**Kick-off: slim metal-geared wing servo**

A consumer brand for model gliders needs a digital position servo for ailerons and flaps. It will be made under contract, 10,000 a year. Pilots want tight flaps in thin wings. Aim for 28 USD ex works, tooling included.

**Fit**
- It lies flat in our existing wing frames, with its output shaft in the plane of the wing. Clear depth is 11 mm. The mounting pads stand 4.5 mm above the floor.
- Three M2.5 screws hold it. Two are 36 mm apart; the third is midway between them and 29.3 mm lower, away from the arm.
- The upper pads leave 32 mm clear between them. The lower pad reaches 2.5 mm above its hole.
- Our arms have a 25-tooth spline: 4.98 mm over the tips, 4.5 mm at the roots, 60 degree teeth, M2.5 screw.
- The lead leaves at one end, at least 150 mm long, with the usual three-way socket at 2.54 mm pitch.
- Mass is at most 28 g with the lead.

**Performance at 6 V**
- 0.51 N m at stall (5.2 kg on a 10 mm arm), for moments only; 0.15 N m lasting.
- 500 degrees per second.
- 50 degrees each way for pulses of 1000 to 2000 µs, and 60 degrees for 900 to 2100 µs.
- Free play at the arm is at most 1 degree.
- It also runs from 4.8 V. The receiver can give each servo 9 W.

**Use**
- It works in a closed wing, from -10 to 50 °C, with dust but no water.
- After a hard landing, a workshop must be able to change the gears without unsoldering anything.

**Design reasoning**

**What the arm asks for**

0.51 N m on a 10 mm arm is a pushrod force of 51 N. 500 degrees per second is 83 rpm. The 11 mm pocket limits every wheel, bearing and motor, so I make the case 10 mm thick. Labels bring it to 10.2 mm.

The largest motor that suits is a brushed can of 10 x 15 mm: 25,000 rpm at 6 V, with 3.1 mN m and 1.5 A at stall. That is 6 x 1.5 = 9 W, all that the receiver gives. Speed then sets the ratio: 25,000 / 293 = 85 rpm, or 512 degrees per second.

**293 to 1 inside 10 mm**

Five spur stages give 37/11 x 38/10 x 38/10 x 28/13 x 28/10 = 293. Teeth grow from module 0.2 at the motor to 0.3 at the output.

Four stages would save a gear. Keeping the last two leaves 48.6 for two stages, or 7 each. A 10-tooth pinion would then need a 70-tooth wheel, which is 14 mm across at module 0.2. The pocket is 11 mm deep.

Five stages on separate axes in one row are too long. Their centre distances add up to 25.2 mm. With the motor's radius of 5 mm and the output bearing's 4 mm, that makes 34.2 mm before any wall, against 32 mm between the pads.

So I fold the train. The motor stands upright under pin A and drives gear 1, low on pin B. Gear 2 runs on pin A, gear 3 high on pin B, and gear 4 on pin C beside the output. Motor and output are now 15.6 mm apart, and the case is 30 mm long.

**Teeth, bores and free play**

All gears but the motor's pinion are 16MnCr5. At the output wheel's 4.2 mm pitch radius, stall puts 0.51 / 0.0042 = 121 N on the teeth. All these but the first wheel are case-hardened. The first wheel meets only a brass motor pinion at about 3 N, so it stays soft.

Each steel pinion carries its wheel on a stub of its own teeth, ground down. A 0.01 mm press centres the wheel, and keys in the wheel's bore carry the torque. 

The price aim decides how the fine gears are made. At 10,000 a year, metal injection moulding gives wheels and small pinions their teeth in one step, and gears 1 and 2 share one pinion to save a mould. The fourth pinion and the output wheel carry the highest load. They are hobbed on their own bore and journals, so the teeth run true. The output blank is moulded with its spline.

Pins A and B are 0.99 mm and pin C is 1.19 mm, all bought needle rollers. Pin C carries the output mesh and is (1.19 / 0.99)³ = 1.7 times as strong in bending. Bores run 0.01 mm over the pins and must be lapped after hardening. I estimate 0.8 degrees of play at the arm: 0.31 from teeth, 0.31 from pins and 0.14 from journals.

**Holding the output shaft**

Two 5 x 8 x 2 mm ball bearings hold the shaft, 6.7 mm apart between centres. The spline tip stands 5.6 mm above the upper one. With the pushrod square to the arm and pulling across the case, the same way as the teeth push, the upper bearing carries 51 x (1 + 5.6 / 6.7) = 94 N from the arm, plus 121 x 2.3 / 6.7 = 42 N from the teeth. With the teeth's separating force that makes 136 N. The static rating is 120 N.

The fourth wheel has to pass the shaft, so the shaft is necked to 3.7 mm there. Torsion at stall is 16 x 510 / (π x 3.7³) = 51 MPa. Bending adds up to 102 MPa, when the pushrod pulls 102 N at the end of travel, so together √(102² + 3 x 51²) = 135 MPa. Even doubled for the neck's sharp corners, that is well under the core's yield of about 600 MPa. The spline's tips are ground to 4.98 mm, and the upper bearing slides over them.

**Three case pieces, split where the work is**

The cover holds the upper bearing and the tops of the pins. The middle body holds the pins, lower bearing, motor and potentiometer. The cup closes over the board. Four M1.6 x 20 screws clamp all three.

Moulded plastic would be cheaper. But the wall beside the output wheel is only 0.45 mm and the lips at the seams are 0.31 mm, and the same case holds the gear centres. I mill the case from 6061-T6, at about 69 GPa against roughly 10 GPa for glass-filled nylon. Die casting would need three dies, and the seats would still be machined. On the cover and on the middle body, the bearing seat and pin holes are cut in one set-up.

The motor's seat is cut from the other side than pin B's hole. Its mesh therefore gets 0.05 mm of backlash to absorb the error. The can is as wide as the case, so it lies in a window in each broad face, under a label.

The lugs are 1.8 mm thick, at mid-thickness to meet the pads. A pull of 51 N across the case puts 13 N on the third lug, and loads the side lug nearest the arm most: (51 + 13) / 2 + 51 x 18.4 / 36 = 58 N. At the case end that gives 58 x 3 / (8 x 1.8² / 6) = 40 MPa. The third lug, on the cup, stops the servo tipping under the pushrod.

**Feedback, board and wires**

A 5 kilohm potentiometer sits under the output shaft. Its split tang springs into the shaft, so the reading has no lost motion. It also suits the price aim.

The board stands beside the motor, below the potentiometer. The space there, about 14 x 14 mm, would otherwise be empty. It hangs by a tab from the middle body, so all eight wires are soldered in the open before the cup goes on.

The lead is three 26 AWG cores, about 180 mm long. At stall it drops 0.36 m x 0.13 Ω/m x 1.5 A = 0.07 V. A soft TPE grommet holds it in a notch at the lower seam.

**Building it and opening it again**

1. Press pins A and B and the lower bearing into the middle body. Bond in the potentiometer, motor and board from below.
2. Thread the lead through the grommet, solder, and put on the cup.
3. Grease and drop in gears 1 and 2, then the output gear.
4. Lower gear 4 beside the shaft's collar, slide it 0.9 mm under, and press pin C through it.
5. Drop in gear 3, then fit the cover with its bearing, and the screws with thread locker.

For repair, the arm and the four case screws are removed and the cover lifts off. Gears 3 and 2 lift out. Gear 4 comes out once pin C is pulled, and frees the output gear and gear 1 below it. No wire is touched.

**Check against the brief**

- **Pocket depth, 11 mm:** met. The servo is 10.2 mm thick and its top lies 10.5 mm above the floor.
- **Frame holes and pads:** met. Holes are 36 and 29.3 mm apart. The case is 30.1 mm long with its sticker, and lug fillets end 0.2 mm short of the pads. The lower pad stops 1.2 mm below the cup and 0.2 mm below its lug's fillet. The grommet stands 3.2 mm proud of the case, but 8 mm below the side lugs.
- **Spline and arm screw:** met, to the given sizes.
- **Lead:** met, about 180 mm, with the three-way socket.
- **Mass, 28 g:** met on the budget, 23 g plus at most about 2 g for the lead.
- **Stall torque, 0.51 N m:** narrowly missed on the estimate, and to be tested. 3.1 mN m x 293 x 0.57 = 0.52 N m, and the efficiency is an estimate. The lead's resistance brings it to 0.51, and the bridge's will take it below. The train must lose less, or the buyer be asked for more than 9 W, for a stronger motor.
- **Lasting torque, 0.15 N m:** to be tested for motor heat. Estimated tooth flank stress is 1300 MPa, against 1500 for long life.
- **Speed, 500 degrees per second:** to be tested; 512 by ratio, before drag. Only 0.07 mN m of drag at the motor uses up the margin, so it has to be worked out.
- **Travel:** to be tested. The controller sets it, and the potentiometer's 200 degree track covers the 120 degrees.
- **Free play, 1 degree:** to be tested; 0.8 estimated.
- **4.8 V running:** to be tested, at roughly four fifths of the speed and torque.
- **9 W:** to be tested. The motor has 6 / 1.5 = 4 Ω and the lead 0.05 Ω, so a steady stall takes 6² / 4.05 = 8.9 W. That leaves almost nothing for the motor's tolerance, and a hard reversal at speed would draw more for a moment: up to about (6 + 6) / 4.05 = 3 A, or 18 W. The board must therefore limit the supply current to 1.5 A at most, or 6 x 1.5 = 9 W, which makes hard reversals slower; its circuit has no limiter yet. The stall torque needs 0.51 / 0.52 x 1.5 = 1.47 A of that, so it must be tested with the limit at the low end of its tolerance.
- **Temperature and dust:** to be tested. There is no gasket or shaft seal, only close seams, labels and the grommet.
- **Gear change without unsoldering:** met for the steel gears, though pin C must be pulled for three of them. Missed for the brass pinion, which stays on the bonded motor. Before release the motor must be clamped instead, with enough slack in its wires to draw it out below and pull the pinion off; room for the clamp, the slack and a puller, which has only 0.4 mm under the pinion, has to be worked out.
- **28 USD:** not costed. Moulded gears, the shared pinion, the potentiometer and bought pins serve it; the milled case works against it. Parts, moulds and assembly must be priced before release.

Three weak spots stay open. At stall with a pull across the case, the upper bearing exceeds its static rating by 16 N and may be marked. A pushrod that is square to the arm at neutral loads it more still near the ends of travel: at 60 degrees it pulls 51 / cos 60° = 102 N. The upper bearing must be replaced by a stronger one, sized for that. Stall also puts an estimated 2400 MPa on the tooth flanks, so it is for moments only. They yield at 3000 MPa; how many stalls they last has to be tested. And there is no end stop: a hand can turn the unpowered arm off the potentiometer's track, and the controller brings it back slowly at power-up, for 2 s at most, since a broken wiper wire looks the same to it. A stop between output gear and case has to be designed. The model doesn't have the motor's clamp yet: it still shows the bonded motor.

design.py (build123d, millimetres) builds the pieces and their assembly, and ends with product, the parts list, where each made piece names the folder of its shop programs. Its other words: bodies: what moves as one, the first standing still; joins: how the copies of a body hold; joints: a tree, each at 0 in the pose drawn; couples: gears, screws, belts and cables; cables: drawn only; order: each copy with the way it comes from, and how far; show: about six seconds of the product at work; stands: false if it is held, hung or bolted down; mounted: what a wall, door or bench holds; yearly: how many are made in a year; spec: the ratings, loads, sizes and flows of such a product; drives: what moves each axis; tools: tool points with their payload. Part 1 of 2:

FILE: design.py
"""A 10 mm digital wing servo with a milled three-piece case and five steel spur stages."""
from collections import namedtuple
from math import asin, atan, cos, hypot, pi, radians, sin, sqrt, tan

from build123d import *


# ---- Case. x runs from the cable end to the motor end; z = 0 is the tip of the bottom lug.
CASE_L, CASE_W, CASE_R = 30, 10, 1.5
FOOT_H, CUP_H, MIDDLE_H, COVER_H = 6.4, 12.6, 9, 8
Z_CUP = FOOT_H
Z_MIDDLE = Z_CUP + CUP_H
Z_COVER = Z_MIDDLE + MIDDLE_H
Z_TOP = Z_COVER + COVER_H
EDGE, LONG_EDGE, HOLE_EDGE = 0.2, 0.4, 0.15  # bright chamfers on the case, along the cover's top and at its holes
LEAD_IN, SMALL_LEAD_IN = 0.3, 0.15  # at seats and journals; where a fit is short or a wall thin
SPIGOT_EDGE, LIP_EDGE = 0.25, 0.1  # together the lead-in of each seam
SPIGOT_IN, SPIGOT_H, SPIGOT_PLAY, REBATE_H = 0.34, 0.8, 0.03, 0.9  # play a side
Z_DECK = Z_COVER + SPIGOT_H
ROOM_W = 8.4  # inside cover and cup

# Three lugs at mid-thickness, for M2.5 screws on raised pads
LUG_T, LUG_SPAN, LUG_PITCH, LUG_HOLE, LUG_R, LUG_ROOT = 1.8, 42, 36, 3, 2, 0.8
LUG_STUB = 35  # the chamfer under the lugs runs out here, short of the case
FOOT_W, FOOT_HOLE_Z, FOOT_ROOT, FOOT_EDGE = 10.1, 2.7, 1, 0.3

# Four M1.6 case screws, set with thread locker
SCREW_DX, SCREW_DY, SCREW_HOLE = 27, 7, 1.7
SCREW_D, SCREW_P, SCREW_HEAD, SCREW_HEAD_H = 1.6, 0.35, 2.8, 0.85
SCREW_L, TAP_DEPTH, TAP_DRILL_DEPTH, TAP_SINK, SINK_ANGLE = 20, 5.2, 6.6, 2, 118
NOOK_R, NOOK_H = 1.8, 1.3  # corner recesses for the heads
SCREWS = [(i * SCREW_DX / 2, j * SCREW_DY / 2) for i in (-1, 1) for j in (-1, 1)]

# ---- Gear train: 20 degree involute spur gears, each pinion shifted out as far as its wheel is shifted in.
# The wheel of each mesh is thinned by the backlash; the small pinions' tips are topped to a land of 0.4 modules.
Gear = namedtuple("Gear", "module teeth shift thin addendum", defaults=(0, 1))
PRESSURE_ANGLE, ROOT_FILLET, TOPPED = 20, 0.3, 0.95  # fillet and addendum in modules
# Wheel 1 is shifted in further and has more backlash: the motor's seat is cut from the other side than pin B's, and the motor has play in it.
MOTOR_PINION, WHEEL_1 = Gear(0.2, 11, 0.35, addendum=TOPPED), Gear(0.2, 37, -0.45, thin=0.035)
SMALL_PINION, WHEEL_2 = Gear(0.2, 10, 0.4, addendum=TOPPED), Gear(0.2, 38, -0.4, thin=0.02)
WHEEL_3 = WHEEL_2
PINION_3, WHEEL_4 = Gear(0.25, 13, 0.15), Gear(0.25, 28, -0.15, thin=0.015)
PINION_4, OUTPUT_WHEEL = Gear(0.3, 10, 0.35, addendum=TOPPED), Gear(0.3, 28, -0.35, thin=0.012)


def tip_d(gear):
    return gear.module * (gear.teeth + 2 * gear.addendum + 2 * gear.shift)


def root_d(gear):
    return gear.module * (gear.teeth - 2.5 + 2 * gear.shift)


def centres(pinion, wheel):
    return pinion.module * (pinion.teeth + wheel.teeth) / 2


X_OUT = -CASE_L / 2 + 6.6
X_C = X_OUT + centres(PINION_4, OUTPUT_WHEEL)
X_B = X_C + centres(PINION_3, WHEEL_4)
X_A = X_B + centres(SMALL_PINION, WHEEL_2)  # the motor stands under pin A

END_PLAY, RUN, PRESS = 0.05, 0.01, 0.01  # on a gear's length; a pin in its gears and in the cover; a pin in the body, a stub in its wheel
PIN_BORE, PIN_C_BORE, PIN_END = 1, 1.2, 0.1  # the pins are RUN smaller than these reamed bores
Z_PINS, Z_GEARS = Z_TOP - 0.8, Z_TOP - 2  # the pins' upper ends; top of gears 2 and 3

# Each pinion is pressed into its wheel on a stub of its own teeth, ground down. The light press centres the wheel, with 300 MPa of
# hoop stress in wheels 3 and 4
Stub = namedtuple("Stub", "length seat keys")  # the bore's diameter on the stub, and between the keys
WHEEL_T, WHEEL_1_T, WHEEL_4_T, STUB_PROUD, KEY_PLAY = 0.8, 0.9, 1, 0.1, 0.005
SMALL_L, SMALL_STUB = 3.5, Stub(1.1, 2, 1.8)
STUB_3, STUB_4 = Stub(WHEEL_T + STUB_PROUD, 3.2, 2.85), Stub(WHEEL_4_T + STUB_PROUD, 3, 2.65)
LAND_H, LAND_IN = 0.1, 0.1  # a plain land inside the root circle keeps a pinion's teeth off the face that it runs on
HUB_D, HUB_H = 4.4, 2.5  # the raised hub of wheel 2
HUB_BORE, HUB_ROOF = 3.3, 0.9  # it is hollow, over the post of pin A
Z_GEAR_1 = 26.8
Z_GEAR_2 = Z_GEARS - SMALL_L
Z_GEAR_3 = Z_GEAR_1 + SMALL_L + END_PLAY
Z_GEAR_4 = Z_COVER + END_PLAY  # it reaches down over the output wheel's whole width
Z_OUTPUT_WHEEL, OUTPUT_WHEEL_T, TOOTH_BEVEL = Z_COVER + 0.2, 2.2, 0.15
# Wheel 4 runs in the output shaft's neck. The shaft's float, a narrow bearing and all end play take 0.31 from below and 0.21 from above
UNDER_WHEEL_4, OVER_WHEEL_4 = 0.4, 0.3
Z_WHEEL_4 = Z_OUTPUT_WHEEL + OUTPUT_WHEEL_T + UNDER_WHEEL_4
PINION_3_L, PINION_4_L = Z_GEARS - Z_GEAR_3, Z_WHEEL_4 + STUB_4.length - Z_GEAR_4
Z_MOTOR_PINION, MOTOR_PINION_L, MOTOR_PINION_BORE = 26, 2, 0.98  # reamed to +0.004: 0.008 to 0.02 tight on the motor's shaft

# The pins are pressed into the middle body and slide into the cover
Pin = namedtuple("Pin", "x bore length foot head")
PIN_A = Pin(X_A, PIN_BORE, 6.5, Z_GEAR_2 - END_PLAY, Z_GEARS + END_PLAY)
PIN_B = Pin(X_B, PIN_BORE, 10, Z_GEAR_1 - END_PLAY, Z_GEARS + END_PLAY)
PIN_C = Pin(X_C, PIN_C_BORE, 10, Z_GEAR_4 - END_PLAY, Z_GEAR_4 + PINION_4_L + END_PLAY)
PINS = [PIN_A, PIN_B, PIN_C]
REAM_STOCK, CHIP_ROOM, COVER_CHIP_ROOM = 0.1, 0.6, 0.3  # the holes are drilled this much smaller and deeper; the step stops the pin

# ---- Output shaft, in two open MR85 ball bearings, static rating 120 N. At stall, with the pushrod along the case at the spline's tip,
# they carry 117 N (upper) and 107 N; at the rated torque 35 N
BEARING_BORE, BEARING_OD, BEARING_W = 5, 8, 2
SEAT_D, JOURNAL_D = 7.99, 4.99  # N7 and g6: the bearings stay in the case, and the cover lifts off the shaft
BEARING_INNER, SHOULDER_D = 5.8, 7  # where the inner ring ends; bore of the seats' shoulders
COLLAR_D, COLLAR_T = 5.6, 0.5
Z_COLLAR, END_FLOAT = Z_WHEEL_4 + WHEEL_4_T + OVER_WHEEL_4 + COLLAR_T, 0.1  # the float keeps the case screws from loading the balls
Z_LOWER_BEARING, Z_UPPER_BEARING = Z_COVER - BEARING_W, Z_COLLAR + END_FLOAT
Z_OUTPUT = Z_LOWER_BEARING - 0.4  # lower end of the shaft
NECK_D = 3.7  # lets wheel 4 pass
SPLINE_TEETH, SPLINE_D, SPLINE_ROOT, SPLINE_ANGLE, SPLINE_BASE = 25, 4.98, 4.5, 60, 0.52
SPLINE_PROUD, SPLINE_L, SPLINE_RUN_OUT = 3.3, 3.8, 0.8
Z_SPLINE_TOP = Z_TOP + SPLINE_PROUD
ARM_SCREW_D, ARM_SCREW_P, ARM_SCREW_HEAD, ARM_SCREW_HEAD_H = 2.5, 0.45, 4.5, 1.7
ARM_SCREW_L, ARM_TAP_DEPTH, ARM_DRILL_DEPTH = 4, 4.8, 5.7
KEY_W, KEY_L, KEY_DEPTH = 1.2, 3.4, 1.9  # recess for the potentiometer's tang

# ---- Gear deck and the rooms in the cover
RECESS_D, RECESS_FLAT = 10, 4.6  # for the output gear; it stops short of pin C
WELL_D, POST_D = 7.9, 3  # well for wheel 1; post for pin A
PINION_WELL_D, GEAR_4_SLIDE = 4.2, 0.9  # pinion 4 slides along its well, to bring its wheel under the collar
SHAFT_HOLE, SHAFT_LIP = 5.2, 0.9
GEAR_ROOM_D, GEAR_ROOM_H, PINION_ROOM_D, THRUST_BOSS_D = 9.1, 4.2, 4.4, 2.4

# ---- Motor, potentiometer and board
MOTOR_D, MOTOR_L, MOTOR_BORE, Z_MOTOR = 10, 15, 10.05, 25  # Z_MOTOR: its front face
MOTOR_SHAFT, MOTOR_SHAFT_L, MOTOR_NOSE, MOTOR_NOSE_H = 1, 3, 4, 0.6
MOTOR_TAG_Y, MOTOR_TAG_L = 2.6, 1.8
Z_MOTOR_BORE = Z_MOTOR - MOTOR_L - 0.4  # the can hangs from its front face; one that is 0.2 long still clears the cup
NOSE_BORE, NOSE_BORE_H, PINION_BORE, Z_PINION_BORE = 4.05, 0.8, 3, 28.2
WINDOW_W, SPIGOT_GAP = 3.5, 7  # the can lies flush in a window of each broad face
POT_D, POT_H, POT_PILOT, POT_PILOT_H, POT_SHAFT = 8, 3.2, 6.95, 0.5, 2.5
POT_TANG, POT_SLIT = KEY_W + 0.04, 0.4  # the split tang springs into its recess, so the feedback has no lost motion
POT_END_ROOM = 0.5  # over the tang's tip and its shoulder, so that the lower bearing alone takes a push on the spline
POT_BASE_L, POT_BASE_T, POT_LUG_L, POT_LUG_PITCH = 4.6, 0.8, 1.4, 1.6
Z_POT, POT_ROOM_W, POT_ROOM_END = 24.7, 8.05, 1.2
FLOOR_T, ROOM_END, ROOM_R, BAY_W, END_WALL = 0.8, -12, 1.6, 4.4, 1
BOARD_L, BOARD_H, BOARD_T, BOARD_R, BOARD_X, FILM_T = 14, 10.8, 0.8, 0.5, -4.1, 0.25
TAB_X, TAB_L, TAB_H = -0.5, 9, 3  # the board hangs by this tab from the potentiometer room's wall, its shoulders against the spigot
FILM_L, FILM_TAB_L = 13, 7  # covers all copper on the back
BOARD_Y, BOARD_Z = POT_ROOM_W / 2 - FILM_T, Z_MIDDLE - SPIGOT_H - BOARD_H / 2
LEAD_PADS = [(-3.1, 4.25), (-3.1, 2.85), (-3.1, 1.45)]  # ground, supply, signal
POT_PADS = [(-0.4, 4.3), (0.6, 4.3), (1.6, 4.3)]
MOTOR_PADS = [(1.7, -2.1), (3.35, -2.1)]

# ---- Grommet, lead, plug and labels
CORE_D, Z_LEAD = 1.2, 16.7
FLANGE_W, FLANGE_H, FLANGE_T = 4.4, 5.8, 1.2
BOOT_W, BOOT_H, BOOT_L, BOOT_TAPER, GROMMET_R = 3.4, 5, 2, 0.2, 0.8
NOTCH_W, GROMMET_NECK_H, KEEPER_T, KEEPER_DROP = 2.6, 4.8, 1.2, 0.7
GROMMET_NECK_W, NECK_LEAD_IN = 2.9, 0.4  # the notch squeezes its two walls by 18 % onto the lead
SEAM_W, SEAM_H = 0.2, 0.06  # the ridge along the mould's parting
PLUG_L, PLUG_W, PLUG_T, PLUG_PITCH, PLUG_KEY = 14, 8.1, 2.7, 2.54, 0.6  # JR servo plug, for 0.64 square pins
PLUG_GRIP_L, PLUG_STEP = 4.5, 0.1  # in front of the grip the housing steps in, all round
CONTACT_W, CONTACT_L, PLUG_NOSE, HEADER_PIN = 1.7, 10, 0.8, 0.64
PLUG_X, COIL_R = -54, 11.5
LABEL_W, LABEL_H, LABEL_R, LABEL_T, LABEL_Z = 9.3, 17, 1, 0.1, 16.8
STICKER_W, STICKER_H, STICKER_Z = 6.8, 9.6, 19.4

UP = (Align.CENTER, Align.CENTER, Align.MIN)
DOWN = (Align.CENTER, Align.CENTER, Align.MAX)


def polar(r, angle):
    return r * cos(angle), r * sin(angle)


def toothed(gear, tip=None):
    """The outline of a spur gear, with a tooth on +x."""
    # each flank is two arcs that keep within 0.001 of the involute
    alpha, pitch = radians(PRESSURE_ANGLE), gear.module * gear.teeth / 2
    base, root, top = pitch * cos(alpha), root_d(gear) / 2, (tip or tip_d(gear)) / 2
    thickness = gear.module * (pi / 2 + 2 * gear.shift * tan(alpha)) - gear.thin
    low = base if base > root + 0.02 else root
    first, last = (sqrt((r / base) ** 2 - 1) for r in (low, top))
    rolls = [first + (last - first) * k / 4 for k in range(5)]
    flank = [(base * hypot(1, roll), thickness / (2 * pitch) + tan(alpha) - alpha - roll + atan(roll)) for roll in rolls]
    foot, land, step = flank[0][1], flank[-1][1], 2 * pi / gear.teeth
    with BuildLine() as tooth:
        for side in (-1, 1):
            points = [polar(r, side * half) for r, half in flank]
            ThreePointArc(*points[:3])
            ThreePointArc(*points[2:])
            if low > root:
                Line(polar(root, side * foot), points[0])
        ThreePointArc(polar(top, -land), (top, 0), polar(top, land))
        ThreePointArc(polar(root, foot), polar(root, step / 2), polar(root, step - foot))
    with BuildSketch() as outline:
        with BuildLine():
            add([edge.rotate(Axis.Z, 360 * k / gear.teeth) for k in range(gear.teeth) for edge in tooth.edges()])
        make_face()
        if low > root:
            fillet([v for v in outline.vertices() if Vector(v).length < root + 0.001], ROOT_FILLET * gear.module)
    return outline.sketch


def wheel_plan(gear):
    """A wheel has a gap on +x, where its own pinion has a tooth."""
    return Rot(0, 0, 180 / gear.teeth) * toothed(gear)


def keyed_bore(pinion, stub):
    with BuildSketch() as bore:
        add(toothed(pinion._replace(thin=-KEY_PLAY)))
        Circle(stub.seat / 2, mode=Mode.INTERSECT)
        Circle(stub.keys / 2)
    return bore.sketch


def spline_plan():
    """The spline's teeth, drawn on past their tips."""
    foot, out = SPLINE_ROOT / 2 * cos(asin(SPLINE_BASE / SPLINE_ROOT)), BEARING_BORE / 2 + END_PLAY
    tip = SPLINE_BASE / 2 - (out - foot) * tan(radians(SPLINE_ANGLE / 2))
    with BuildSketch() as plan:
        Circle(SPLINE_ROOT / 2)
        with PolarLocations(0, SPLINE_TEETH):
            Polygon((foot, -SPLINE_BASE / 2), (out, -tip), (out, tip), (foot, SPLINE_BASE / 2), align=None)
    return plan.sketch


def countersink(d, size, way=1):
    """A 90 degree lead-in for a hole of diameter d whose mouth lies on z = 0 and looks up, or down if way is -1."""
    return Solid.make_cone(d / 2 + size, d / 4, d / 4 + size, Plane(origin=(0, 0, 0), z_dir=(0, 0, -way)))


def longest_rim(face):
    return max(face.inner_wires(), key=lambda wire: wire.length).edges()


def spigot_plan(play=0, corner=None):
    with BuildSketch() as plan:
        RectangleRounded(CASE_L - 2 * (SPIGOT_IN - play), CASE_W - 2 * (SPIGOT_IN - play), corner or CASE_R - SPIGOT_IN + play)
    return plan.sketch


def case_plan():
    with BuildSketch() as plan:
        RectangleRounded(CASE_L, CASE_W, CASE_R)
    return plan.sketch


def cover_plan(span=LUG_SPAN, root=LUG_ROOT):
    with BuildSketch() as plan:
        add(case_plan())
        Rectangle(span, LUG_T)
        if root:
            fillet([v for v in plan.vertices() if abs(abs(v.X) - CASE_L / 2) < 0.01 and abs(v.Y) < LUG_T], root)
    return plan.sketch


def nook_plan():
    with BuildSketch() as plan:
        with Locations(*[(x + NOOK_R * x / abs(x), y + NOOK_R * y / abs(y)) for x, y in SCREWS]):
            RectangleRounded(4 * NOOK_R, 4 * NOOK_R, NOOK_R)
    return plan.sketch


def gear_room_plan():
    with BuildSketch() as plan:
        with Locations(((X_OUT + X_A) / 2, 0)):
            SlotCenterToCenter(X_A - X_OUT, ROOM_W)
        with Locations((X_OUT, 0)):
            Circle(GEAR_ROOM_D / 2)
    return plan.sketch


def upper_room_plan():
    with BuildSketch() as plan:
        with Locations((X_B, 0)):
            Circle(ROOM_W / 2)
        with Locations(((X_B + X_A) / 2, 0)):
            SlotCenterToCenter(X_A - X_B, PINION_ROOM_D)
    return plan.sketch


def recess_plan():
    with BuildSketch() as plan:
        with Locations((X_OUT, 0)):
            Circle(RECESS_D / 2)
        with Locations((X_OUT + RECESS_FLAT, 0)):
            Rectangle(1, RECESS_D, align=(Align.MIN, Align.CENTER), mode=Mode.SUBTRACT)
        fillet([v for v in plan.vertices() if v.X > X_OUT], ROOM_R)
    return plan.sketch


def pinion_well_plan():
    with BuildSketch() as plan:
        with Locations((X_C + GEAR_4_SLIDE / 2, 0)):
            SlotCenterToCenter(GEAR_4_SLIDE, PINION_WELL_D)
    return plan.sketch


def board_plan(length=BOARD_L, tab=TAB_L):
    with BuildSketch() as plan:
        Rectangle(length, BOARD_H)
        with Locations((TAB_X, BOARD_H / 2)):
            Rectangle(tab, 2 * TAB_H)
        fillet(plan.vertices(), BOARD_R)
    return plan.sketch


def pot_room_plan():
    with BuildSketch() as plan:
        with Locations((X_OUT, 0)):
            Circle(POT_ROOM_W / 2)
            Rectangle(POT_ROOM_END - X_OUT, POT_ROOM_W, align=(Align.MIN, Align.CENTER))
        fillet(plan.vertices().group_by(Axis.X)[-1], ROOM_R)
    return plan.sketch


def cup_room_plan():
    with BuildSketch() as plan:
        with Locations((ROOM_END, 0)):
            Rectangle(X_A - ROOM_END, ROOM_W, align=(Align.MIN, Align.CENTER))
        fillet(plan.vertices().group_by(Axis.X)[0], ROOM_R)
        with Locations((X_A, 0)):
            Circle(ROOM_W / 2)
        with Locations((END_WALL - CASE_L / 2, 0)):
            RectangleRounded(2 * BAY_W, BAY_W, ROOM_R, align=(Align.MIN, Align.CENTER))
    return plan.sketch


def make_gear_cover():
    """z = 0 is the face that sits on the middle body."""
    boss, bearing, pins = PIN_C.head - Z_COVER, Z_UPPER_BEARING + BEARING_W - Z_COVER, Z_PINS + END_PLAY - Z_COVER
    lug_hole = [Plane((i * LUG_PITCH / 2, j * LUG_T / 2, COVER_H / 2), z_dir=(0, j, 0)).location for i in (-1, 1) for j in (-1, 1)]
    with BuildPart() as lugs:
        with BuildSketch(Plane.XZ):
            RectangleRounded(LUG_SPAN, COVER_H, LUG_R, align=(Align.CENTER, Align.MIN))
        extrude(amount=LUG_T / 2, both=True)
        chamfer(lugs.edges().filter_by(Plane.XZ), EDGE)
    with BuildPart() as cover:
        extrude(cover_plan(LUG_STUB), COVER_H)
        extrude(Pos(0, 0, COVER_H) * nook_plan(), -NOOK_H, mode=Mode.SUBTRACT)
        chamfer(cover.edges().group_by(Axis.Z)[-1], EDGE)
        with BuildSketch(Plane.YZ):
            with Locations((-CASE_W / 2, COVER_H), (CASE_W / 2, COVER_H)):
                RegularPolygon(LONG_EDGE, 4)
        extrude(amount=SCREW_DX / 2, both=True, mode=Mode.SUBTRACT)
        for x, y in SCREWS:  # the corners under the screw heads are chamfered too
            with BuildSketch(Plane((x, y, COVER_H - NOOK_H), (x, 0, 0), (0, -x, 0))):
                Polygon((CASE_R - HOLE_EDGE, 0), (CASE_R + HOLE_EDGE, -2 * HOLE_EDGE), (CASE_R + HOLE_EDGE, 0), align=None)
            revolve(axis=Axis((x, y, 0), (0, 0, x * y)), revolution_arc=90, mode=Mode.SUBTRACT)
        add(lugs.part)
        with BuildSketch(Plane.XZ):
            with Locations((-LUG_PITCH / 2, COVER_H / 2), (LUG_PITCH / 2, COVER_H / 2)):
                Circle(LUG_HOLE / 2)
        extrude(amount=LUG_T, both=True, mode=Mode.SUBTRACT)
        with Locations(*lug_hole):
            add(countersink(LUG_HOLE, HOLE_EDGE), mode=Mode.SUBTRACT)
        # rebate, gear rooms, bearing seat and pin holes
        extrude(spigot_plan(SPIGOT_PLAY), REBATE_H, mode=Mode.SUBTRACT)
        chamfer(longest_rim(cover.faces().sort_by(Axis.Z)[0]), LIP_EDGE)
        extrude(gear_room_plan(), GEAR_ROOM_H, mode=Mode.SUBTRACT)
        with Locations((X_C, 0, boss)):
            Cylinder(THRUST_BOSS_D / 2, GEAR_ROOM_H - boss, align=UP)
        extrude(upper_room_plan(), Z_GEARS + END_PLAY - Z_COVER, mode=Mode.SUBTRACT)
        with Locations((X_OUT, 0)):
            Cylinder(SEAT_D / 2, bearing, align=UP, mode=Mode.SUBTRACT)
            Cylinder(SHOULDER_D / 2, COVER_H - SHAFT_LIP, align=UP, mode=Mode.SUBTRACT)
        with Locations((X_OUT, 0, GEAR_ROOM_H)):
            add(countersink(SEAT_D, LEAD_IN, -1), mode=Mode.SUBTRACT)
        for pin in PINS:
            with Locations((pin.x, 0)):
                Cylinder(pin.bore / 2, pins, align=UP, mode=Mode.SUBTRACT)
                Cylinder((pin.bore - REAM_STOCK) / 2, pins + COVER_CHIP_ROOM, align=UP, mode=Mode.SUBTRACT)
            with Locations((pin.x, 0, pin.head - Z_COVER)):
                add(countersink(pin.bore, SMALL_LEAD_IN, -1), mode=Mode.SUBTRACT)
        with Locations((X_OUT, 0, COVER_H)):
            CounterSinkHole(SHAFT_HOLE / 2, SHAFT_HOLE / 2 + HOLE_EDGE, 2 * SHAFT_LIP, 90)
        with Locations(*[(x, y, COVER_H - NOOK_H) for x, y in SCREWS]):
            CounterSinkHole(SCREW_HOLE / 2, SCREW_HOLE / 2 + PIN_END, COVER_H, 90)
    return cover.part


def make_middle_body():
    """z = 0 is the face that sits on the cup."""
    deck, post = Z_DECK - Z_MIDDLE, PIN_A.foot - Z_MIDDLE
    with BuildPart() as body:
        extrude(Pos(0, 0, -SPIGOT_H) * spigot_plan(), deck + SPIGOT_H)
        chamfer(body.edges().group_by(Axis.Z)[-1] + body.edges().group_by(Axis.Z)[0], SPIGOT_EDGE)
        extrude(case_plan(), MIDDLE_H)
        # gear deck
        with Locations((X_A, 0, deck)):
            Cylinder(POST_D / 2, post - deck, align=UP)
        extrude(Pos(0, 0, MIDDLE_H) * recess_plan(), SPIGOT_H, mode=Mode.SUBTRACT)
        with Locations((X_B, 0, PIN_B.foot - Z_MIDDLE)):
            Cylinder(WELL_D / 2, MIDDLE_H, align=UP, mode=Mode.SUBTRACT)
        extrude(Pos(0, 0, MIDDLE_H) * pinion_well_plan(), SPIGOT_H, mode=Mode.SUBTRACT)
        with Locations((X_OUT, 0, MIDDLE_H)):  # seat of the lower bearing
            CounterSinkHole(SEAT_D / 2, SEAT_D / 2 + LEAD_IN, BEARING_W, 90)
            Hole(SHOULDER_D / 2, MIDDLE_H)
        for pin in PINS:
            seat, depth = pin.bore - RUN - PRESS, pin.foot - Z_PINS + pin.length
            with Locations((pin.x, 0, pin.foot - Z_MIDDLE)):
                Cylinder(seat / 2, depth, align=DOWN, mode=Mode.SUBTRACT)
                Cylinder((pin.bore - REAM_STOCK) / 2, depth + CHIP_ROOM, align=DOWN, mode=Mode.SUBTRACT)
                add(countersink(seat, SMALL_LEAD_IN), mode=Mode.SUBTRACT)
        with Locations(*[(x, y, deck) for x, y in SCREWS]):
            Hole(SCREW_HOLE / 2)
            add(countersink(SCREW_HOLE, EDGE), mode=Mode.SUBTRACT)
        # from below: potentiometer room, motor bore with its windows, their lead-ins, gaps in the spigot
        extrude(Pos(0, 0, Z_POT - Z_MIDDLE) * pot_room_plan(), -MIDDLE_H, mode=Mode.SUBTRACT)
        chamfer(longest_rim(body.faces().sort_by(Axis.Z)[0]), SMALL_LEAD_IN)
        with Locations((X_OUT, 0, Z_POT - Z_MIDDLE)):
            add(countersink(SHOULDER_D, SMALL_LEAD_IN, -1), mode=Mode.SUBTRACT)
        with Locations((X_A, 0, -SPIGOT_H)):
            add(countersink(MOTOR_BORE, LEAD_IN, -1), mode=Mode.SUBTRACT)
        with Locations((X_A, 0, Z_MOTOR - Z_MIDDLE)):
            Cylinder(MOTOR_BORE / 2, MIDDLE_H, align=DOWN, mode=Mode.SUBTRACT)
            Box(WINDOW_W, 2 * CASE_W, MIDDLE_H, align=DOWN, mode=Mode.SUBTRACT)
            Cylinder(NOSE_BORE / 2, NOSE_BORE_H, align=UP, mode=Mode.SUBTRACT)
            Cylinder(PINION_BORE / 2, Z_PINION_BORE - Z_MOTOR, align=UP, mode=Mode.SUBTRACT)
            add(countersink(NOSE_BORE, SMALL_LEAD_IN, -1), mode=Mode.SUBTRACT)
        with Locations((X_A, 0)):
            Box(SPIGOT_GAP, 2 * CASE_W, SPIGOT_H, align=DOWN, mode=Mode.SUBTRACT)
        with Locations((ROOM_END, 0)):
            Box(2 * BAY_W, BAY_W, SPIGOT_H, align=DOWN, mode=Mode.SUBTRACT)
    return body.part


def make_bottom_cup():
    """z = 0 is the underside, from which the lug stands down."""
    lug_hole = [Plane((0, j * LUG_T / 2, FOOT_HOLE_Z - FOOT_H), z_dir=(0, j, 0)).location for j in (-1, 1)]
    with BuildPart() as cup:
        extrude(case_plan(), CUP_H)
        chamfer(cup.edges().group_by(Axis.Z)[0], EDGE)
        with BuildSketch():
            RectangleRounded(FOOT_W, LUG_T, FOOT_EDGE)
        extrude(amount=-FOOT_H)
        fillet([e for e in cup.edges() if e.bounding_box().size.Z < 0.01 and abs(e.center().Z) < 0.01 and abs(e.center().Y) < LUG_T and abs(e.center().X) < FOOT_W], FOOT_ROOT)
        with BuildSketch(Plane.XZ):
            with Locations((0, -FOOT_H)):
                Rectangle(2 * FOOT_W, LUG_R, align=(Align.CENTER, Align.MIN))
                RectangleRounded(FOOT_W, FOOT_H, LUG_R, align=(Align.CENTER, Align.MIN), mode=Mode.SUBTRACT)
            with Locations((0, FOOT_HOLE_Z - FOOT_H)):
                Circle(LUG_HOLE / 2)
        extrude(amount=CASE_W, both=True, mode=Mode.SUBTRACT)
        with Locations(*lug_hole):
            add(countersink(LUG_HOLE, EDGE), mode=Mode.SUBTRACT)
        # rebate, board room, motor bore with its windows, grommet notch and tapped holes
        extrude(Pos(0, 0, CUP_H) * spigot_plan(SPIGOT_PLAY), -REBATE_H, mode=Mode.SUBTRACT)
        chamfer(longest_rim(cup.faces().sort_by(Axis.Z)[-1]), LIP_EDGE)
        extrude(Pos(0, 0, FLOOR_T) * cup_room_plan(), CUP_H, mode=Mode.SUBTRACT)
        with Locations((X_A, 0, Z_MOTOR_BORE - Z_CUP)):
            Cylinder(MOTOR_BORE / 2, CUP_H, align=UP, mode=Mode.SUBTRACT)
            Box(WINDOW_W, 2 * CASE_W, CUP_H, align=UP, mode=Mode.SUBTRACT)
        with Locations((-CASE_L / 2, 0, Z_LEAD - GROMMET_NECK_H / 2 - Z_CUP)):
            Box(4 * END_WALL, NOTCH_W, CUP_H, align=UP, mode=Mode.SUBTRACT)
        with Locations(*[(x, y, CUP_H - REBATE_H) for x, y in SCREWS]):
            CounterSinkHole(SCREW_D / 2, TAP_SINK / 2, TAP_DEPTH - REBATE_H, SINK_ANGLE)
            Hole((SCREW_D - SCREW_P) / 2, TAP_DRILL_DEPTH - REBATE_H)
    return cup.part


def output_profile():
    """The turned blank of the output gear as (radius, height), from its lower end."""
    wheel = Z_OUTPUT_WHEEL - Z_OUTPUT
    face, collar, top = wheel + OUTPUT_WHEEL_T, Z_COLLAR - Z_OUTPUT, Z_SPLINE_TOP - Z_OUTPUT
    journal, tip, spline = JOURNAL_D / 2, tip_d(OUTPUT_WHEEL) / 2, SPLINE_D / 2
    step, run_out = Z_LOWER_BEARING + BEARING_W - Z_OUTPUT, top - SPLINE_L - SPLINE_RUN_OUT
    return [(0, 0), (journal - LEAD_IN, 0), (journal, LEAD_IN), (journal, step), (COLLAR_D / 2, step), (COLLAR_D / 2, wheel), (tip, wheel),
            (tip, face - TOOTH_BEVEL), (root_d(OUTPUT_WHEEL) / 2 - EDGE, face), (NECK_D / 2, face), (NECK_D / 2, collar - COLLAR_T),
            (COLLAR_D / 2, collar - COLLAR_T), (COLLAR_D / 2, collar), (journal, collar), (journal, run_out), (spline, run_out + EDGE),
            (spline, top - EDGE), (spline - EDGE, top), (0, top)]


def spline_gaps():
    top = Z_SPLINE_TOP - Z_OUTPUT
    with BuildPart() as gaps:
        with Locations((0, 0, top)):
            Cylinder(COLLAR_D / 2, SPLINE_L + SPLINE_RUN_OUT, align=DOWN)
        extrude(Pos(0, 0, top) * spline_plan(), -SPLINE_L - SPLINE_RUN_OUT, mode=Mode.SUBTRACT)
        with Locations((0, 0, top - SPLINE_L)):  # the teeth run out into the journal
            Cone(BEARING_BORE / 2 + END_PLAY, SPLINE_ROOT / 2 - END_PLAY, SPLINE_RUN_OUT, align=DOWN, mode=Mode.SUBTRACT)
    return gaps.part


def make_output_gear():
    top = Z_SPLINE_TOP - Z_OUTPUT
    with BuildPart() as wheel_gaps:
        with Locations((0, 0, Z_OUTPUT_WHEEL - Z_OUTPUT)):
            Cylinder(GEAR_ROOM_D / 2, OUTPUT_WHEEL_T, align=UP)
        extrude(toothed(OUTPUT_WHEEL, tip_d(OUTPUT_WHEEL) + END_PLAY), top, mode=Mode.SUBTRACT)
    with BuildPart() as gear:
        with BuildSketch(Plane.XZ):
            Polygon(*output_profile(), align=None)
        revolve(axis=Axis.Z)
        add([wheel_gaps.part, spline_gaps()], mode=Mode.SUBTRACT)
        with Locations((0, 0, top)):
            CounterSinkHole(ARM_SCREW_D / 2, ARM_SCREW_D / 2 + PIN_END, ARM_TAP_DEPTH, 90)
            Hole((ARM_SCREW_D - ARM_SCREW_P) / 2, ARM_DRILL_DEPTH)
        with BuildSketch():
            SlotOverall(KEY_L, KEY_W)
        extrude(amount=KEY_DEPTH, mode=Mode.SUBTRACT)
        chamfer(longest_rim(gear.faces().sort_by(Axis.Z)[0]), LEAD_IN)
    return gear.part


def plain_wheel(gear, thickness, pinion, stub):
    """Its pinion is pressed in from above."""
    with BuildPart() as wheel:
        extrude(wheel_plan(gear) - keyed_bore(pinion, stub), thickness)
        with Locations((0, 0, thickness)):
            add(countersink(stub.seat, PIN_END), mode=Mode.SUBTRACT)
    return wheel.part


def make_first_wheel():
    return plain_wheel(WHEEL_1, WHEEL_1_T, SMALL_PINION, SMALL_STUB)


def make_second_wheel():
    with BuildPart() as wheel:
        extrude(wheel_plan(WHEEL_2), WHEEL_T)
        Cylinder(HUB_D / 2, HUB_H, align=UP)
        chamfer(wheel.edges().group_by(Axis.Z)[-1], EDGE)
        Cylinder(HUB_BORE / 2, HUB_H - HUB_ROOF, align=UP, mode=Mode.SUBTRACT)
        extrude(keyed_bore(SMALL_PINION, SMALL_STUB), HUB_H, mode=Mode.SUBTRACT)
        with Locations((0, 0, HUB_H)):
            add(countersink(SMALL_STUB.seat, PIN_END), mode=Mode.SUBTRACT)
    return wheel.part


def make_third_wheel():
    return plain_wheel(WHEEL_3, WHEEL_T, PINION_3, STUB_3)


def make_fourth_wheel():
    return plain_wheel(WHEEL_4, WHEEL_4_T, PINION_4, STUB_4)


def stub_pinion(gear, length, stub, bore):
    """A pinion whose stub stands on z = 0; the full teeth begin at the shoulder that its wheel stops on."""
    r, out = (stub.seat + PRESS) / 2, tip_d(gear)
    with BuildPart() as pinion:
        extrude(toothed(gear), length - LAND_H)
        Cylinder((root_d(gear) - LAND_IN) / 2, length, align=UP)
        with BuildSketch(Plane.XZ):
            Polygon((r - PIN_END, 0), (out, 0), (out, stub.length), (r, stub.length), (r, PIN_END), align=None)
        revolve(axis=Axis.Z, mode=Mode.SUBTRACT)
        Hole(bore / 2)
        for z, way in ((0, -1), (length, 1)):
            with Locations((0, 0, z)):
                add(countersink(bore, PIN_END, way), mode=Mode.SUBTRACT)
    return pinion.part


def make_small_pinion():
    return stub_pinion(SMALL_PINION, SMALL_L, SMALL_STUB, PIN_BORE)


def make_third_pinion():
    return stub_pinion(PINION_3, PINION_3_L, STUB_3, PIN_BORE)


def make_fourth_pinion():
    return stub_pinion(PINION_4, PINION_4_L, STUB_4, PIN_C_BORE)


def make_motor_pinion():
    with BuildPart() as pinion:
        extrude(toothed(MOTOR_PINION), MOTOR_PINION_L)
        Hole(MOTOR_PINION_BORE / 2)
        add(countersink(MOTOR_PINION_BORE, SMALL_LEAD_IN, -1), mode=Mode.SUBTRACT)
    return pinion.part


def make_grommet():
    """z = 0 is the case's end face, +z points out along the lead, y is upright."""
    with BuildPart() as grommet:
        with BuildSketch():
            RectangleRounded(FLANGE_W, FLANGE_H, GROMMET_R)
        extrude(amount=FLANGE_T)
        fillet(grommet.edges().group_by(Axis.Z)[-1], 0.3)
        for z, less in ((FLANGE_T, 0), (FLANGE_T + BOOT_L, 2 * BOOT_TAPER)):
            with BuildSketch(Plane.XY.offset(z)):
                RectangleRounded(BOOT_W - less, BOOT_H - less, GROMMET_R)
        loft(ruled=True)
        fillet(grommet.edges().group_by(Axis.Z)[-1], EDGE)
        ridge = [(FLANGE_H / 2 + SEAM_H, 0), (FLANGE_H / 2 + SEAM_H, FLANGE_T - EDGE), (BOOT_H / 2 + SEAM_H, FLANGE_T + EDGE),
                 (BOOT_H / 2 - BOOT_TAPER + SEAM_H, FLANGE_T + BOOT_L - EDGE)]
        with BuildSketch(Plane.YZ):
            Polygon(*ridge, *[(-y, z) for y, z in ridge[::-1]], align=None)
        extrude(amount=SEAM_W / 2, both=True)
        # neck in the cup's notch, and the keeper behind the wall
        with BuildSketch() as neck:
            Rectangle(GROMMET_NECK_W, GROMMET_NECK_H)
            chamfer(neck.vertices().group_by(Axis.Y)[0], NECK_LEAD_IN)
        extrude(amount=-END_WALL - KEEPER_T)
        with BuildSketch(Plane.XZ.offset(-GROMMET_NECK_H / 2)):
            with Locations((0, -END_WALL)):
                RectangleRounded(BAY_W, BAY_W, ROOM_R, align=(Align.CENTER, Align.MAX))
                Rectangle(2 * BAY_W, KEEPER_T, align=(Align.CENTER, Align.MAX), mode=Mode.INTERSECT)
        extrude(amount=GROMMET_NECK_H + KEEPER_DROP)
        with BuildSketch():
            SlotOverall(3 * CORE_D, CORE_D, rotation=90)
        extrude(amount=CASE_W, both=True, mode=Mode.SUBTRACT)
    return grommet.part


def make_rating_label():
    """It shuts the motor's window."""
    with BuildPart() as label:
        with BuildSketch():
            RectangleRounded(LABEL_W, LABEL_H, LABEL_R)
        extrude(amount=LABEL_T)
    return label.part


def make_seal_sticker():
    with BuildPart() as sticker:
        with BuildSketch():
            Ellipse(STICKER_W / 2, STICKER_H / 2)
        extrude(amount=LABEL_T)
    return sticker.part


def make_insulating_film():  # self-adhesive, on the board's back
    with BuildPart() as film:
        extrude(board_plan(FILM_L, FILM_TAB_L), FILM_T)
    return film.part


def make_control_board():
    with BuildPart() as board:
        extrude(board_plan(), BOARD_T)
    return board.part


# ---- Bought parts
def make_motor_can():
    with BuildPart() as can:
        Cylinder(MOTOR_D / 2, MOTOR_L, align=DOWN)
        fillet(can.edges().filter_by(GeomType.CIRCLE), 0.3)
        Cylinder(MOTOR_NOSE / 2, MOTOR_NOSE_H, align=UP)
        chamfer(can.edges().group_by(Axis.Z)[-1], PIN_END)
        with Locations((0, 0, -MOTOR_L)):
            Cylinder(1.5, MOTOR_NOSE_H, align=DOWN)
            with Locations((0, -MOTOR_TAG_Y), (0, MOTOR_TAG_Y)):
                Box(0.3, 1.2, MOTOR_TAG_L, align=DOWN)
        with Locations((0, 0, MOTOR_NOSE_H)):
            Hole(MOTOR_SHAFT / 2 + 0.02, MOTOR_L)
    return can.part


def make_motor_shaft():
    with BuildPart() as shaft:
        with Locations((0, 0, MOTOR_SHAFT_L)):
            Cylinder(MOTOR_SHAFT / 2, MOTOR_SHAFT_L + MOTOR_L - MOTOR_NOSE_H - END_PLAY, align=DOWN)
        chamfer(shaft.edges().group_by(Axis.Z)[-1], PIN_END)
    return shaft.part


def make_potentiometer_body():  # its square base keeps it from turning in its room
    with BuildPart() as pot:
        Cylinder(POT_D / 2, POT_H, align=DOWN)
        chamfer(pot.edges().group_by(Axis.Z)[-1], EDGE)
        Cylinder(POT_PILOT / 2, POT_PILOT_H, align=UP)
        chamfer(pot.edges().group_by(Axis.Z)[-1], PIN_END)
        with Locations((0, 0, -POT_H)):
            Box(POT_BASE_L, POT_D, POT_BASE_T, align=(Align.MIN, Align.CENTER, Align.MIN))
            with Locations(*[(POT_BASE_L, k * POT_LUG_PITCH, POT_BASE_T / 2) for k in (-1, 0, 1)]):
                Box(POT_LUG_L, 0.8, 0.3, align=(Align.MIN, Align.CENTER, Align.CENTER))
        with Locations((0, 0, POT_PILOT_H)):
            Hole(POT_SHAFT / 2 + 0.02, POT_H)
    return pot.part


def make_potentiometer_shaft():
    shoulder = Z_OUTPUT - Z_POT - POT_END_ROOM
    with BuildPart() as shaft:
        with Locations((0, 0, shoulder)):
            Cylinder(POT_SHAFT / 2, shoulder + POT_H - POT_PILOT_H - END_PLAY, align=DOWN)
        with BuildSketch(Plane.XY.offset(shoulder)):
            Circle(POT_SHAFT / 2)
            Rectangle(POT_SHAFT, POT_TANG, mode=Mode.INTERSECT)
        extrude(amount=KEY_DEPTH)
        chamfer(shaft.edges().group_by(Axis.Z)[-1], EDGE)
        with Locations((0, 0, POT_PILOT_H)):
            Box(2 * POT_SHAFT, POT_SLIT, POT_H, align=UP, mode=Mode.SUBTRACT)
    return shaft.part


def make_bearing_inner_ring():
    with BuildPart() as ring:
        Cylinder(BEARING_INNER / 2, BEARING_W, align=UP)
        Hole(BEARING_BORE / 2)
        chamfer(ring.edges().filter_by(GeomType.CIRCLE).group_by(SortBy.RADIUS)[0], PIN_END)
    return ring.part


def make_bearing_outer_ring():
    """With its balls and cage, which lie 0.3 under the faces."""
    with BuildPart() as ring:
        Cylinder(BEARING_OD / 2, BEARING_W, align=UP)
        chamfer(ring.edges().filter_by(GeomType.CIRCLE), PIN_END)
        with Locations((0, 0, 0), (0, 0, BEARING_W)):
            Cylinder(SHOULDER_D / 2 + PIN_END, 2 * LEAD_IN, mode=Mode.SUBTRACT)
        Hole(BEARING_INNER / 2 + 0.03)
    return ring.part


def gear_pin(pin):
    with BuildPart() as needle:
        Cylinder((pin.bore - RUN) / 2, pin.length, align=DOWN)
        chamfer(needle.edges().filter_by(GeomType.CIRCLE), PIN_END)
    return needle.part


def make_pin_a():
    return gear_pin(PIN_A)


def make_pin_b():
    return gear_pin(PIN_B)


def make_pin_c():
    return gear_pin(PIN_C)


def cross_screw(d, length, head, height):
    """A pan head screw with a cross recess; the head bears on z = 0."""
    r, rim = head / 2, 0.55 * height
    with BuildPart() as screw:
        with BuildSketch(Plane.XZ):
            with BuildLine():
                Polyline((r, rim), (r, 0), (d / 2, 0), (d / 2, EDGE - length), (d / 2 - EDGE, -length), (0, -length), (0, height), (0.3 * r, height))
                TangentArc((0.3 * r, height), (r, rim), tangent=(1, 0))
            make_face()
        revolve(axis=Axis.Z)
        for plane in (Plane.XZ, Plane.YZ):
            with BuildSketch(plane):
                Polygon((-0.58 * r, height), (-0.15 * r, 0.1 * height), (0.15 * r, 0.1 * height), (0.58 * r, height), align=None)
            extrude(amount=0.16 * r, both=True, mode=Mode.SUBTRACT)
        with Locations((0, 0, height)):
            Cone(0.05 * r, 0.42 * r, 0.8 * height, align=DOWN, mode=Mode.SUBTRACT)
    return screw.part


def make_case_screw():
    return cross_screw(SCREW_D, SCREW_L, SCREW_HEAD, SCREW_HEAD_H)


def make_arm_screw():
    return cross_screw(ARM_SCREW_D, ARM_SCREW_L, ARM_SCREW_HEAD, ARM_SCREW_HEAD_H)


def make_plug_housing():
    """The lead enters at x = 0; two chamfered edges key it in the receiver."""
    ways = [(0, k * PLUG_PITCH) for k in (-1, 0, 1)]
    with BuildPart() as plug:
        for length, step in ((PLUG_GRIP_L, 0), (PLUG_L, PLUG_STEP)):
            with BuildSketch(Plane.YZ) as outline:
                Rectangle(PLUG_W - 2 * step, PLUG_T - 2 * step)
                chamfer(outline.vertices().group_by(Axis.Y)[0], PLUG_KEY)
            extrude(amount=length)
        with Locations(*ways):
            Box(PLUG_L - PLUG_NOSE, CONTACT_W, CONTACT_W, align=(Align.MIN, Align.CENTER, Align.CENTER), mode=Mode.SUBTRACT)
            Box(2 * PLUG_L, 1, 1, mode=Mode.SUBTRACT)
            with Locations((PLUG_L / 2, 0, PLUG_T / 2)):  # latch windows
                Box(3, 1.3, PLUG_T / 2, align=(Align.MIN, Align.CENTER, Align.MAX), mode=Mode.SUBTRACT)
    return plug.part


def make_plug_contact():
    with BuildPart() as contact:
        Box(CONTACT_L, CONTACT_W, CONTACT_W, align=(Align.MAX, Align.CENTER, Align.CENTER))
        Box(CONTACT_L, HEADER_PIN, HEADER_PIN, mode=Mode.SUBTRACT)
    return contact.part

if __name__ == "__main__":
    small_pinion, label, case_screw, contact = make_small_pinion(), make_rating_label(), make_case_screw(), make_plug_contact()
    inner_ring, outer_ring = make_bearing_inner_ring(), make_bearing_outer_ring()
    plug_place = Pos(PLUG_X, 0, PLUG_T / 2) * Rot(0, 0, 180)
    output_turn = Rot(0, 0, 180 / OUTPUT_WHEEL.teeth)  # a gap faces pinion 4
    gear_1, gear_2 = Pos(X_B, 0, Z_GEAR_1), Pos(X_A, 0, Z_GEAR_2)  # each from the end of its stub
    gear_3, gear_4 = Pos(X_B, 0, Z_GEARS) * Rot(0, 180, 0), Pos(X_C, 0, Z_GEAR_4 + PINION_4_L) * Rot(0, 180, 0)
    assembly = Compound(children=[
        Pos(0, 0, Z_MIDDLE) * make_middle_body(),  # Middle body-1
        Pos(0, 0, Z_COVER) * make_gear_cover(),  # Gear cover-1
        Pos(0, 0, Z_CUP) * make_bottom_cup(),  # Bottom cup-1
        *[Pos(x, y, Z_TOP - NOOK_H) * case_screw for x, y in SCREWS],  # Case screw
        Pos(X_OUT, 0, Z_OUTPUT) * output_turn * make_output_gear(),  # Output gear-1
        Pos(X_OUT, 0, Z_SPLINE_TOP) * Rot(0, 0, 40) * make_arm_screw(),  # Arm screw-1
        *[Pos(X_OUT, 0, z) * inner_ring for z in (Z_LOWER_BEARING, Z_UPPER_BEARING)],  # Bearing inner ring
        *[Pos(X_OUT, 0, z) * outer_ring for z in (Z_LOWER_BEARING, Z_UPPER_BEARING)],  # Bearing outer ring
        Pos(X_A, 0, Z_PINS) * make_pin_a(),  # Pin A-1
        Pos(X_B, 0, Z_PINS) * make_pin_b(),  # Pin B-1
        Pos(X_C, 0, Z_PINS) * make_pin_c(),  # Pin C-1
        gear_1 * Pos(0, 0, SMALL_STUB.length - WHEEL_1_T) * make_first_wheel(),  # First wheel-1
        gear_1 * small_pinion,  # Small pinion-1
        gear_2 * Pos(0, 0, SMALL_STUB.length - HUB_H) * make_second_wheel(),  # Second wheel-1
        gear_2 * small_pinion,  # Small pinion-2
        gear_3 * Pos(0, 0, STUB_PROUD) * make_third_wheel(),  # Third wheel-1
        gear_3 * make_third_pinion(),  # Third pinion-1
        gear_4 * Pos(0, 0, STUB_PROUD) * make_fourth_wheel(),  # Fourth wheel-1
        gear_4 * make_fourth_pinion(),  # Fourth pinion-1
        Pos(X_A, 0, Z_MOTOR) * make_motor_can(),  # Motor can-1
        Pos(X_A, 0, Z_MOTOR) * make_motor_shaft(),  # Motor shaft-1
        Pos(X_A, 0, Z_MOTOR_PINION) * Rot(0, 0, 180) * make_motor_pinion(),  # Motor pinion-1
        Pos(X_OUT, 0, Z_POT) * make_potentiometer_body(),  # Potentiometer body-1
        Pos(X_OUT, 0, Z_POT) * output_turn * make_potentiometer_shaft(),  # Potentiometer shaft-1
        Pos(BOARD_X, BOARD_Y + FILM_T, BOARD_Z) * Rot(90, 0, 0) * make_insulating_film(),  # Insulating film-1
        Pos(BOARD_X, BOARD_Y, BOARD_Z) * Rot(90, 0, 0) * make_control_board(),  # Control board-1
        Plane((-CASE_L / 2, 0, Z_LEAD), (0, -1, 0), (-1, 0, 0)).location * make_grommet(),  # Grommet-1
        *[Pos(X_A, j * CASE_W / 2, LABEL_Z) * Rot(-90 * j, 0, 0) * label for j in (-1, 1)],  # Rating label
        Plane((CASE_L / 2, 0, STICKER_Z), (0, 1, 0), (1, 0, 0)).location * make_seal_sticker(),  # Seal sticker-1
        plug_place * make_plug_housing(),  # Plug housing-1
        *[plug_place * Pos(PLUG_L - PLUG_NOSE, k * PLUG_PITCH) * contact for k in (-1, 0, 1)],  # Plug contact
    ])


def on_board(pad, d):
    """Where a wire of diameter d lies on a pad of the board."""
    return [BOARD_X + pad[0], BOARD_Y - BOARD_T - d / 2, BOARD_Z + pad[1]]


def coil(quarter):
    """A place on the two turns of lead that sink to the floor, its heading, and the way to the brown core beside it."""
    s, c, drop = sin(quarter * pi / 2), cos(quarter * pi / 2), (Z_LEAD - PLUG_T / 2) / 8
    return (PLUG_X - COIL_R * s, COIL_R * (1 - c), Z_LEAD - quarter * drop), (-c, s, -drop / (COIL_R * pi / 2)), (s, c, 0)


# The lead's middle core outside the case, about 180 long; it leaves on edge and turns flat
LEAD_RUN = [((-19, 0, Z_LEAD), (-1, 0, 0), (0, 0, 1)), ((-26, 0.2, Z_LEAD), (-1, 0.06, 0), (0, 0.7, 0.7)),
            ((-38, 1.3, Z_LEAD), (-1, 0.08, 0), (0.08, 1, 0)), *[coil(quarter) for quarter in range(1, 8)]]


def lead_core(k, pad, finish):
    """One core from its pad, through the grommet, to its contact; k is 1 for the upper one."""
    z = Z_LEAD + k * CORE_D
    inside = [[on_board(pad, CORE_D), [-1, -0.7, 0]], [[END_WALL + KEEPER_T - CASE_L / 2, 0, z], [-1, 0, 0]]]
    outside = [[[p + k * CORE_D * s for p, s in zip(at, beside)], list(way)] for at, way, beside in LEAD_RUN]
    ends = [[[PLUG_X - x, k * PLUG_PITCH, PLUG_T / 2], [-1, 0, 0]] for x in (0, PLUG_L - PLUG_NOSE - CONTACT_L)]
    return {"d": CORE_D, "finish": finish, "through": [["case", *point] for point in inside + outside + ends]}


def pot_wire(k, pad, finish, d=0.5):
    """A flying lead of the potentiometer, from its lug down out of the middle body to its pad."""
    lug = [X_OUT + POT_BASE_L + POT_LUG_L, k * POT_LUG_PITCH, Z_POT - POT_H + POT_BASE_T / 2]
    return {"d": d, "finish": finish, "through": [["case", lug, [0, 0.1, -1]], ["case", on_board(pad, d), [0, 0.8, -1]]]}


def motor_wire(j, pad, finish, d=0.6):
    """From a tag under the motor, in one bow, to its pad."""
    tag, end = [X_A - 0.15, j * MOTOR_TAG_Y, Z_MOTOR - MOTOR_L - MOTOR_TAG_L + d / 2], on_board(pad, d)
    way = [(tag, [-1, -0.3 - 0.3 * j, 0]), ([end[0] + 3, -0.8 + 0.8 * j, 9], [-1, 0.2 - 0.2 * j, 0.3]), (end, [-0.3, 1, 0.3])]
    return {"d": d, "finish": finish, "through": [["case", *point] for point in way]}


def made(folder, material, finish):
    return {"folder": folder, "material": material, "finish": finish}


def bought(name, material, finish, grams, **more):
    return {"bought": name, "material": material, "finish": finish, "grams": grams, **more}


def needle(pin, grams):
    return bought(f"hardened ground needle roller {pin.bore} x {pin.length}, gauge -8 to -10 um", "bearing steel", "steel", grams)


def thread(male, d, pitch, x, y, z0, z1):
    return {"male": male, "d": d, "pitch": pitch, "from": [x, y, z0], "to": [x, y, z1]}


def axle(name, x, z):
    return {"name": name, "type": "hinge", "on": "case", "moves": name, "at": [x, 0, z], "axis": [0, 0, 1]}


def mesh(follows, drive, pinion, wheel, between):
    return {"follows": follows, "drive": drive, "ratio": -wheel.teeth / pinion.teeth, "between": between}


def put(copies, way, travel):
    return {"put": copies, "from": way, "travel": travel}


ALUMINIUM, GEAR_STEEL = "aluminium 6061-T6", "case-hardening steel 16MnCr5"
MOTOR = "brushed iron-core DC motor 10 x 15, shaft 1, 6 V, 25000 rpm, stall 3.1 mN m at 1.5 A, suppressed by a ring varistor and 4.7 nF from each brush to the can"
POT = "servo potentiometer 8 mm, 5k linear over 200 degrees, endless turning, shaft with split tang, three flying leads"
BEARING = "ball bearing MR85 5 x 8 x 2, open, packed with lithium grease"
PLUG = "JR servo plug, 3 crimp sockets at 2.54 mm, 3 A"
ABOVE, BELOW = [0, 0, 1], [0, 0, -1]
CASE_SCREWS = [f"Case screw-{k}" for k in (1, 2, 3, 4)]
TRAVEL = 60  # each way for pulses of 900 to 2100 us; 50 for 1000 to 2000 us

product = {
    "name": "Slim metal gear wing servo",
    "yearly": 10000,
    "pieces": {
        "Gear cover": made("gear_cover", ALUMINIUM, "aluminium"),
        "Middle body": made("middle_body", ALUMINIUM, "#c8202c anodised aluminium"),
        "Bottom cup": {**made("bottom_cup", ALUMINIUM, "aluminium"),
                       "threads": [thread(False, SCREW_D, SCREW_P, x, y, CUP_H - REBATE_H, CUP_H - TAP_DEPTH) for x, y in SCREWS]},
        "Output gear": {**made("output_gear", GEAR_STEEL, "nickel"),
                        "threads": [thread(False, ARM_SCREW_D, ARM_SCREW_P, 0, 0, Z_SPLINE_TOP - Z_OUTPUT, Z_SPLINE_TOP - Z_OUTPUT - ARM_TAP_DEPTH)]},
        "First wheel": made("first_wheel", GEAR_STEEL, "blackened steel"),
        "Second wheel": made("second_wheel", GEAR_STEEL, "#625e60 blackened steel"),
        "Third wheel": made("third_wheel", GEAR_STEEL, "#7a7274 blackened steel"),
        "Fourth wheel": made("fourth_wheel", GEAR_STEEL, "#625e60 blackened steel"),
        "Small pinion": made("small_pinion", GEAR_STEEL, "#625e60 blackened steel"),
        "Third pinion": made("third_pinion", GEAR_STEEL, "#7a7274 blackened steel"),
        "Fourth pinion": made("fourth_pinion", GEAR_STEEL, "#625e60 blackened steel"),
        "Motor pinion": made("motor_pinion", "brass C360", "brass"),
        "Control board": made("control_board", "FR4", "green"),
        "Insulating film": made("insulating_film", "PET", "#d89a30 plastic"),
        "Grommet": made("grommet", "TPE", "black rubber"),
        "Rating label": made("rating_label", "PET", "black plastic"),
        "Seal sticker": made("seal_sticker", "PET", "#e4dce0 plastic"),
        "Motor can": bought(MOTOR, "steel, nickel plated", "nickel", 5.2),
        "Motor shaft": bought(MOTOR, "stainless steel", "steel", 0.11),
        "Potentiometer body": bought(POT, "PBT", "dark grey plastic", 0.4),
        "Potentiometer shaft": bought(POT, "acetal (POM)", "white plastic", 0.03),
        "Bearing inner ring": bought(BEARING, "bearing steel", "steel", 0.09),
        "Bearing outer ring": bought(BEARING, "bearing steel", "steel", 0.16),
        "Pin A": needle(PIN_A, 0.04),
        "Pin B": needle(PIN_B, 0.06),
        "Pin C": needle(PIN_C, 0.09),
        "Case screw": bought("cross recessed precision screw JCIS 10-70, pan head type 3, M1.6 x 20", "steel", "nickel", 0.3,
                             threads=[thread(True, SCREW_D, SCREW_P, 0, 0, 0, -SCREW_L)]),
        "Arm screw": bought("cross recessed pan head screw JIS B1111 M2.5 x 4", "steel", "blackened steel", 0.27,
                            threads=[thread(True, ARM_SCREW_D, ARM_SCREW_P, 0, 0, 0, -ARM_SCREW_L)]),
        "Plug housing": bought(PLUG, "PA6", "black plastic", 0.2),
        "Plug contact": bought(PLUG, "phosphor bronze", "gold", 0.06),
    },
    "bodies": {
        "case": ["Middle body-1", "Gear cover-1", "Bottom cup-1"],
        "output": ["Output gear-1", "Arm screw-1", "Bearing inner ring-1", "Bearing inner ring-2", "Potentiometer shaft-1"],
        "gear 4": ["Fourth wheel-1", "Fourth pinion-1"],
        "gear 3": ["Third wheel-1", "Third pinion-1"],
        "gear 2": ["Second wheel-1", "Small pinion-2"],
        "gear 1": ["First wheel-1", "Small pinion-1"],
        "rotor": ["Motor shaft-1", "Motor pinion-1"],
    },
    # The shaft slides in the bearings' inner rings.
    "joins": [
        ["First wheel-1", "Small pinion-1", "press"], ["Second wheel-1", "Small pinion-2", "press"],
        ["Third wheel-1", "Third pinion-1", "press"], ["Fourth wheel-1", "Fourth pinion-1", "press"],
        ["Motor pinion-1", "Motor shaft-1", "press"], *[[f"Pin {letter}-1", "Middle body-1", "press"] for letter in "ABC"],
        ["Bearing outer ring-1", "Middle body-1", "press"], ["Bearing outer ring-2", "Gear cover-1", "press"],
        ["Motor can-1", "Middle body-1", "glue"], ["Potentiometer body-1", "Middle body-1", "glue"],
        ["Insulating film-1", "Middle body-1", "glue"], ["Control board-1", "Insulating film-1", "glue"],
        *[[sticker, piece, "glue"] for sticker in ("Rating label-1", "Rating label-2", "Seal sticker-1") for piece in ("Middle body-1", "Bottom cup-1")],
    ],
    "joints": [
        {**axle("output", X_OUT, Z_TOP), "range": [-TRAVEL, TRAVEL]},
        axle("gear 4", X_C, Z_GEAR_4), axle("gear 3", X_B, Z_GEAR_3), axle("gear 2", X_A, Z_GEAR_2), axle("gear 1", X_B, Z_GEAR_1), axle("rotor", X_A, Z_MOTOR),
    ],
    # 37/11 x 38/10 x 38/10 x 28/13 x 28/10 = 293 : 1; with all play taken up, the motor's mesh keeps a contact ratio of 1.2, the others 1.3 or more.
    # Free play at the output, motor held: teeth 0.31 + gears on their pins 0.31 + journals 0.14 = 0.8 degrees.
    # The last three meshes, case-hardened to 60 HRC, at the rated torque and at stall: flanks 1300 and 2400 MPa (1500 for good, yield at 3000);
    # roots, with the pinions' thin rims and the wheels' press, 480 and 1250 MPa (860 for good, 2100 static).
    "couples": [
        mesh("gear 4", "output", PINION_4, OUTPUT_WHEEL, ["Fourth pinion-1", "Output gear-1"]),
        mesh("gear 3", "gear 4", PINION_3, WHEEL_4, ["Third pinion-1", "Fourth wheel-1"]),
        mesh("gear 2", "gear 3", SMALL_PINION, WHEEL_3, ["Small pinion-2", "Third wheel-1"]),
        mesh("gear 1", "gear 2", SMALL_PINION, WHEEL_2, ["Small pinion-1", "Second wheel-1"]),
        mesh("rotor", "gear 1", MOTOR_PINION, WHEEL_1, ["Motor pinion-1", "First wheel-1"]),
    ],
    # At 6 V: 25000 rpm / 293 = 512 deg/s, 0.12 s for 60 deg; 3.1 mN m x 293 x 0.57 (greased, friction 0.17) = 0.52 N m, 5.2 kg cm, at stall
    "drives": [{"joint": "output", "by": ["Motor can-1", "Motor shaft-1"], "rated": 0.15, "peak": 0.51, "speed": 500, "brake": False}],
    # The rating is a torque, 5.2 kg on a 10 mm arm at stall; the arm is the user's, so the load stands at the spline's tip
    "tools": [{"on": "Output gear-1", "at": [X_OUT, 0, Z_SPLINE_TOP], "payload_kg": 5.2}],
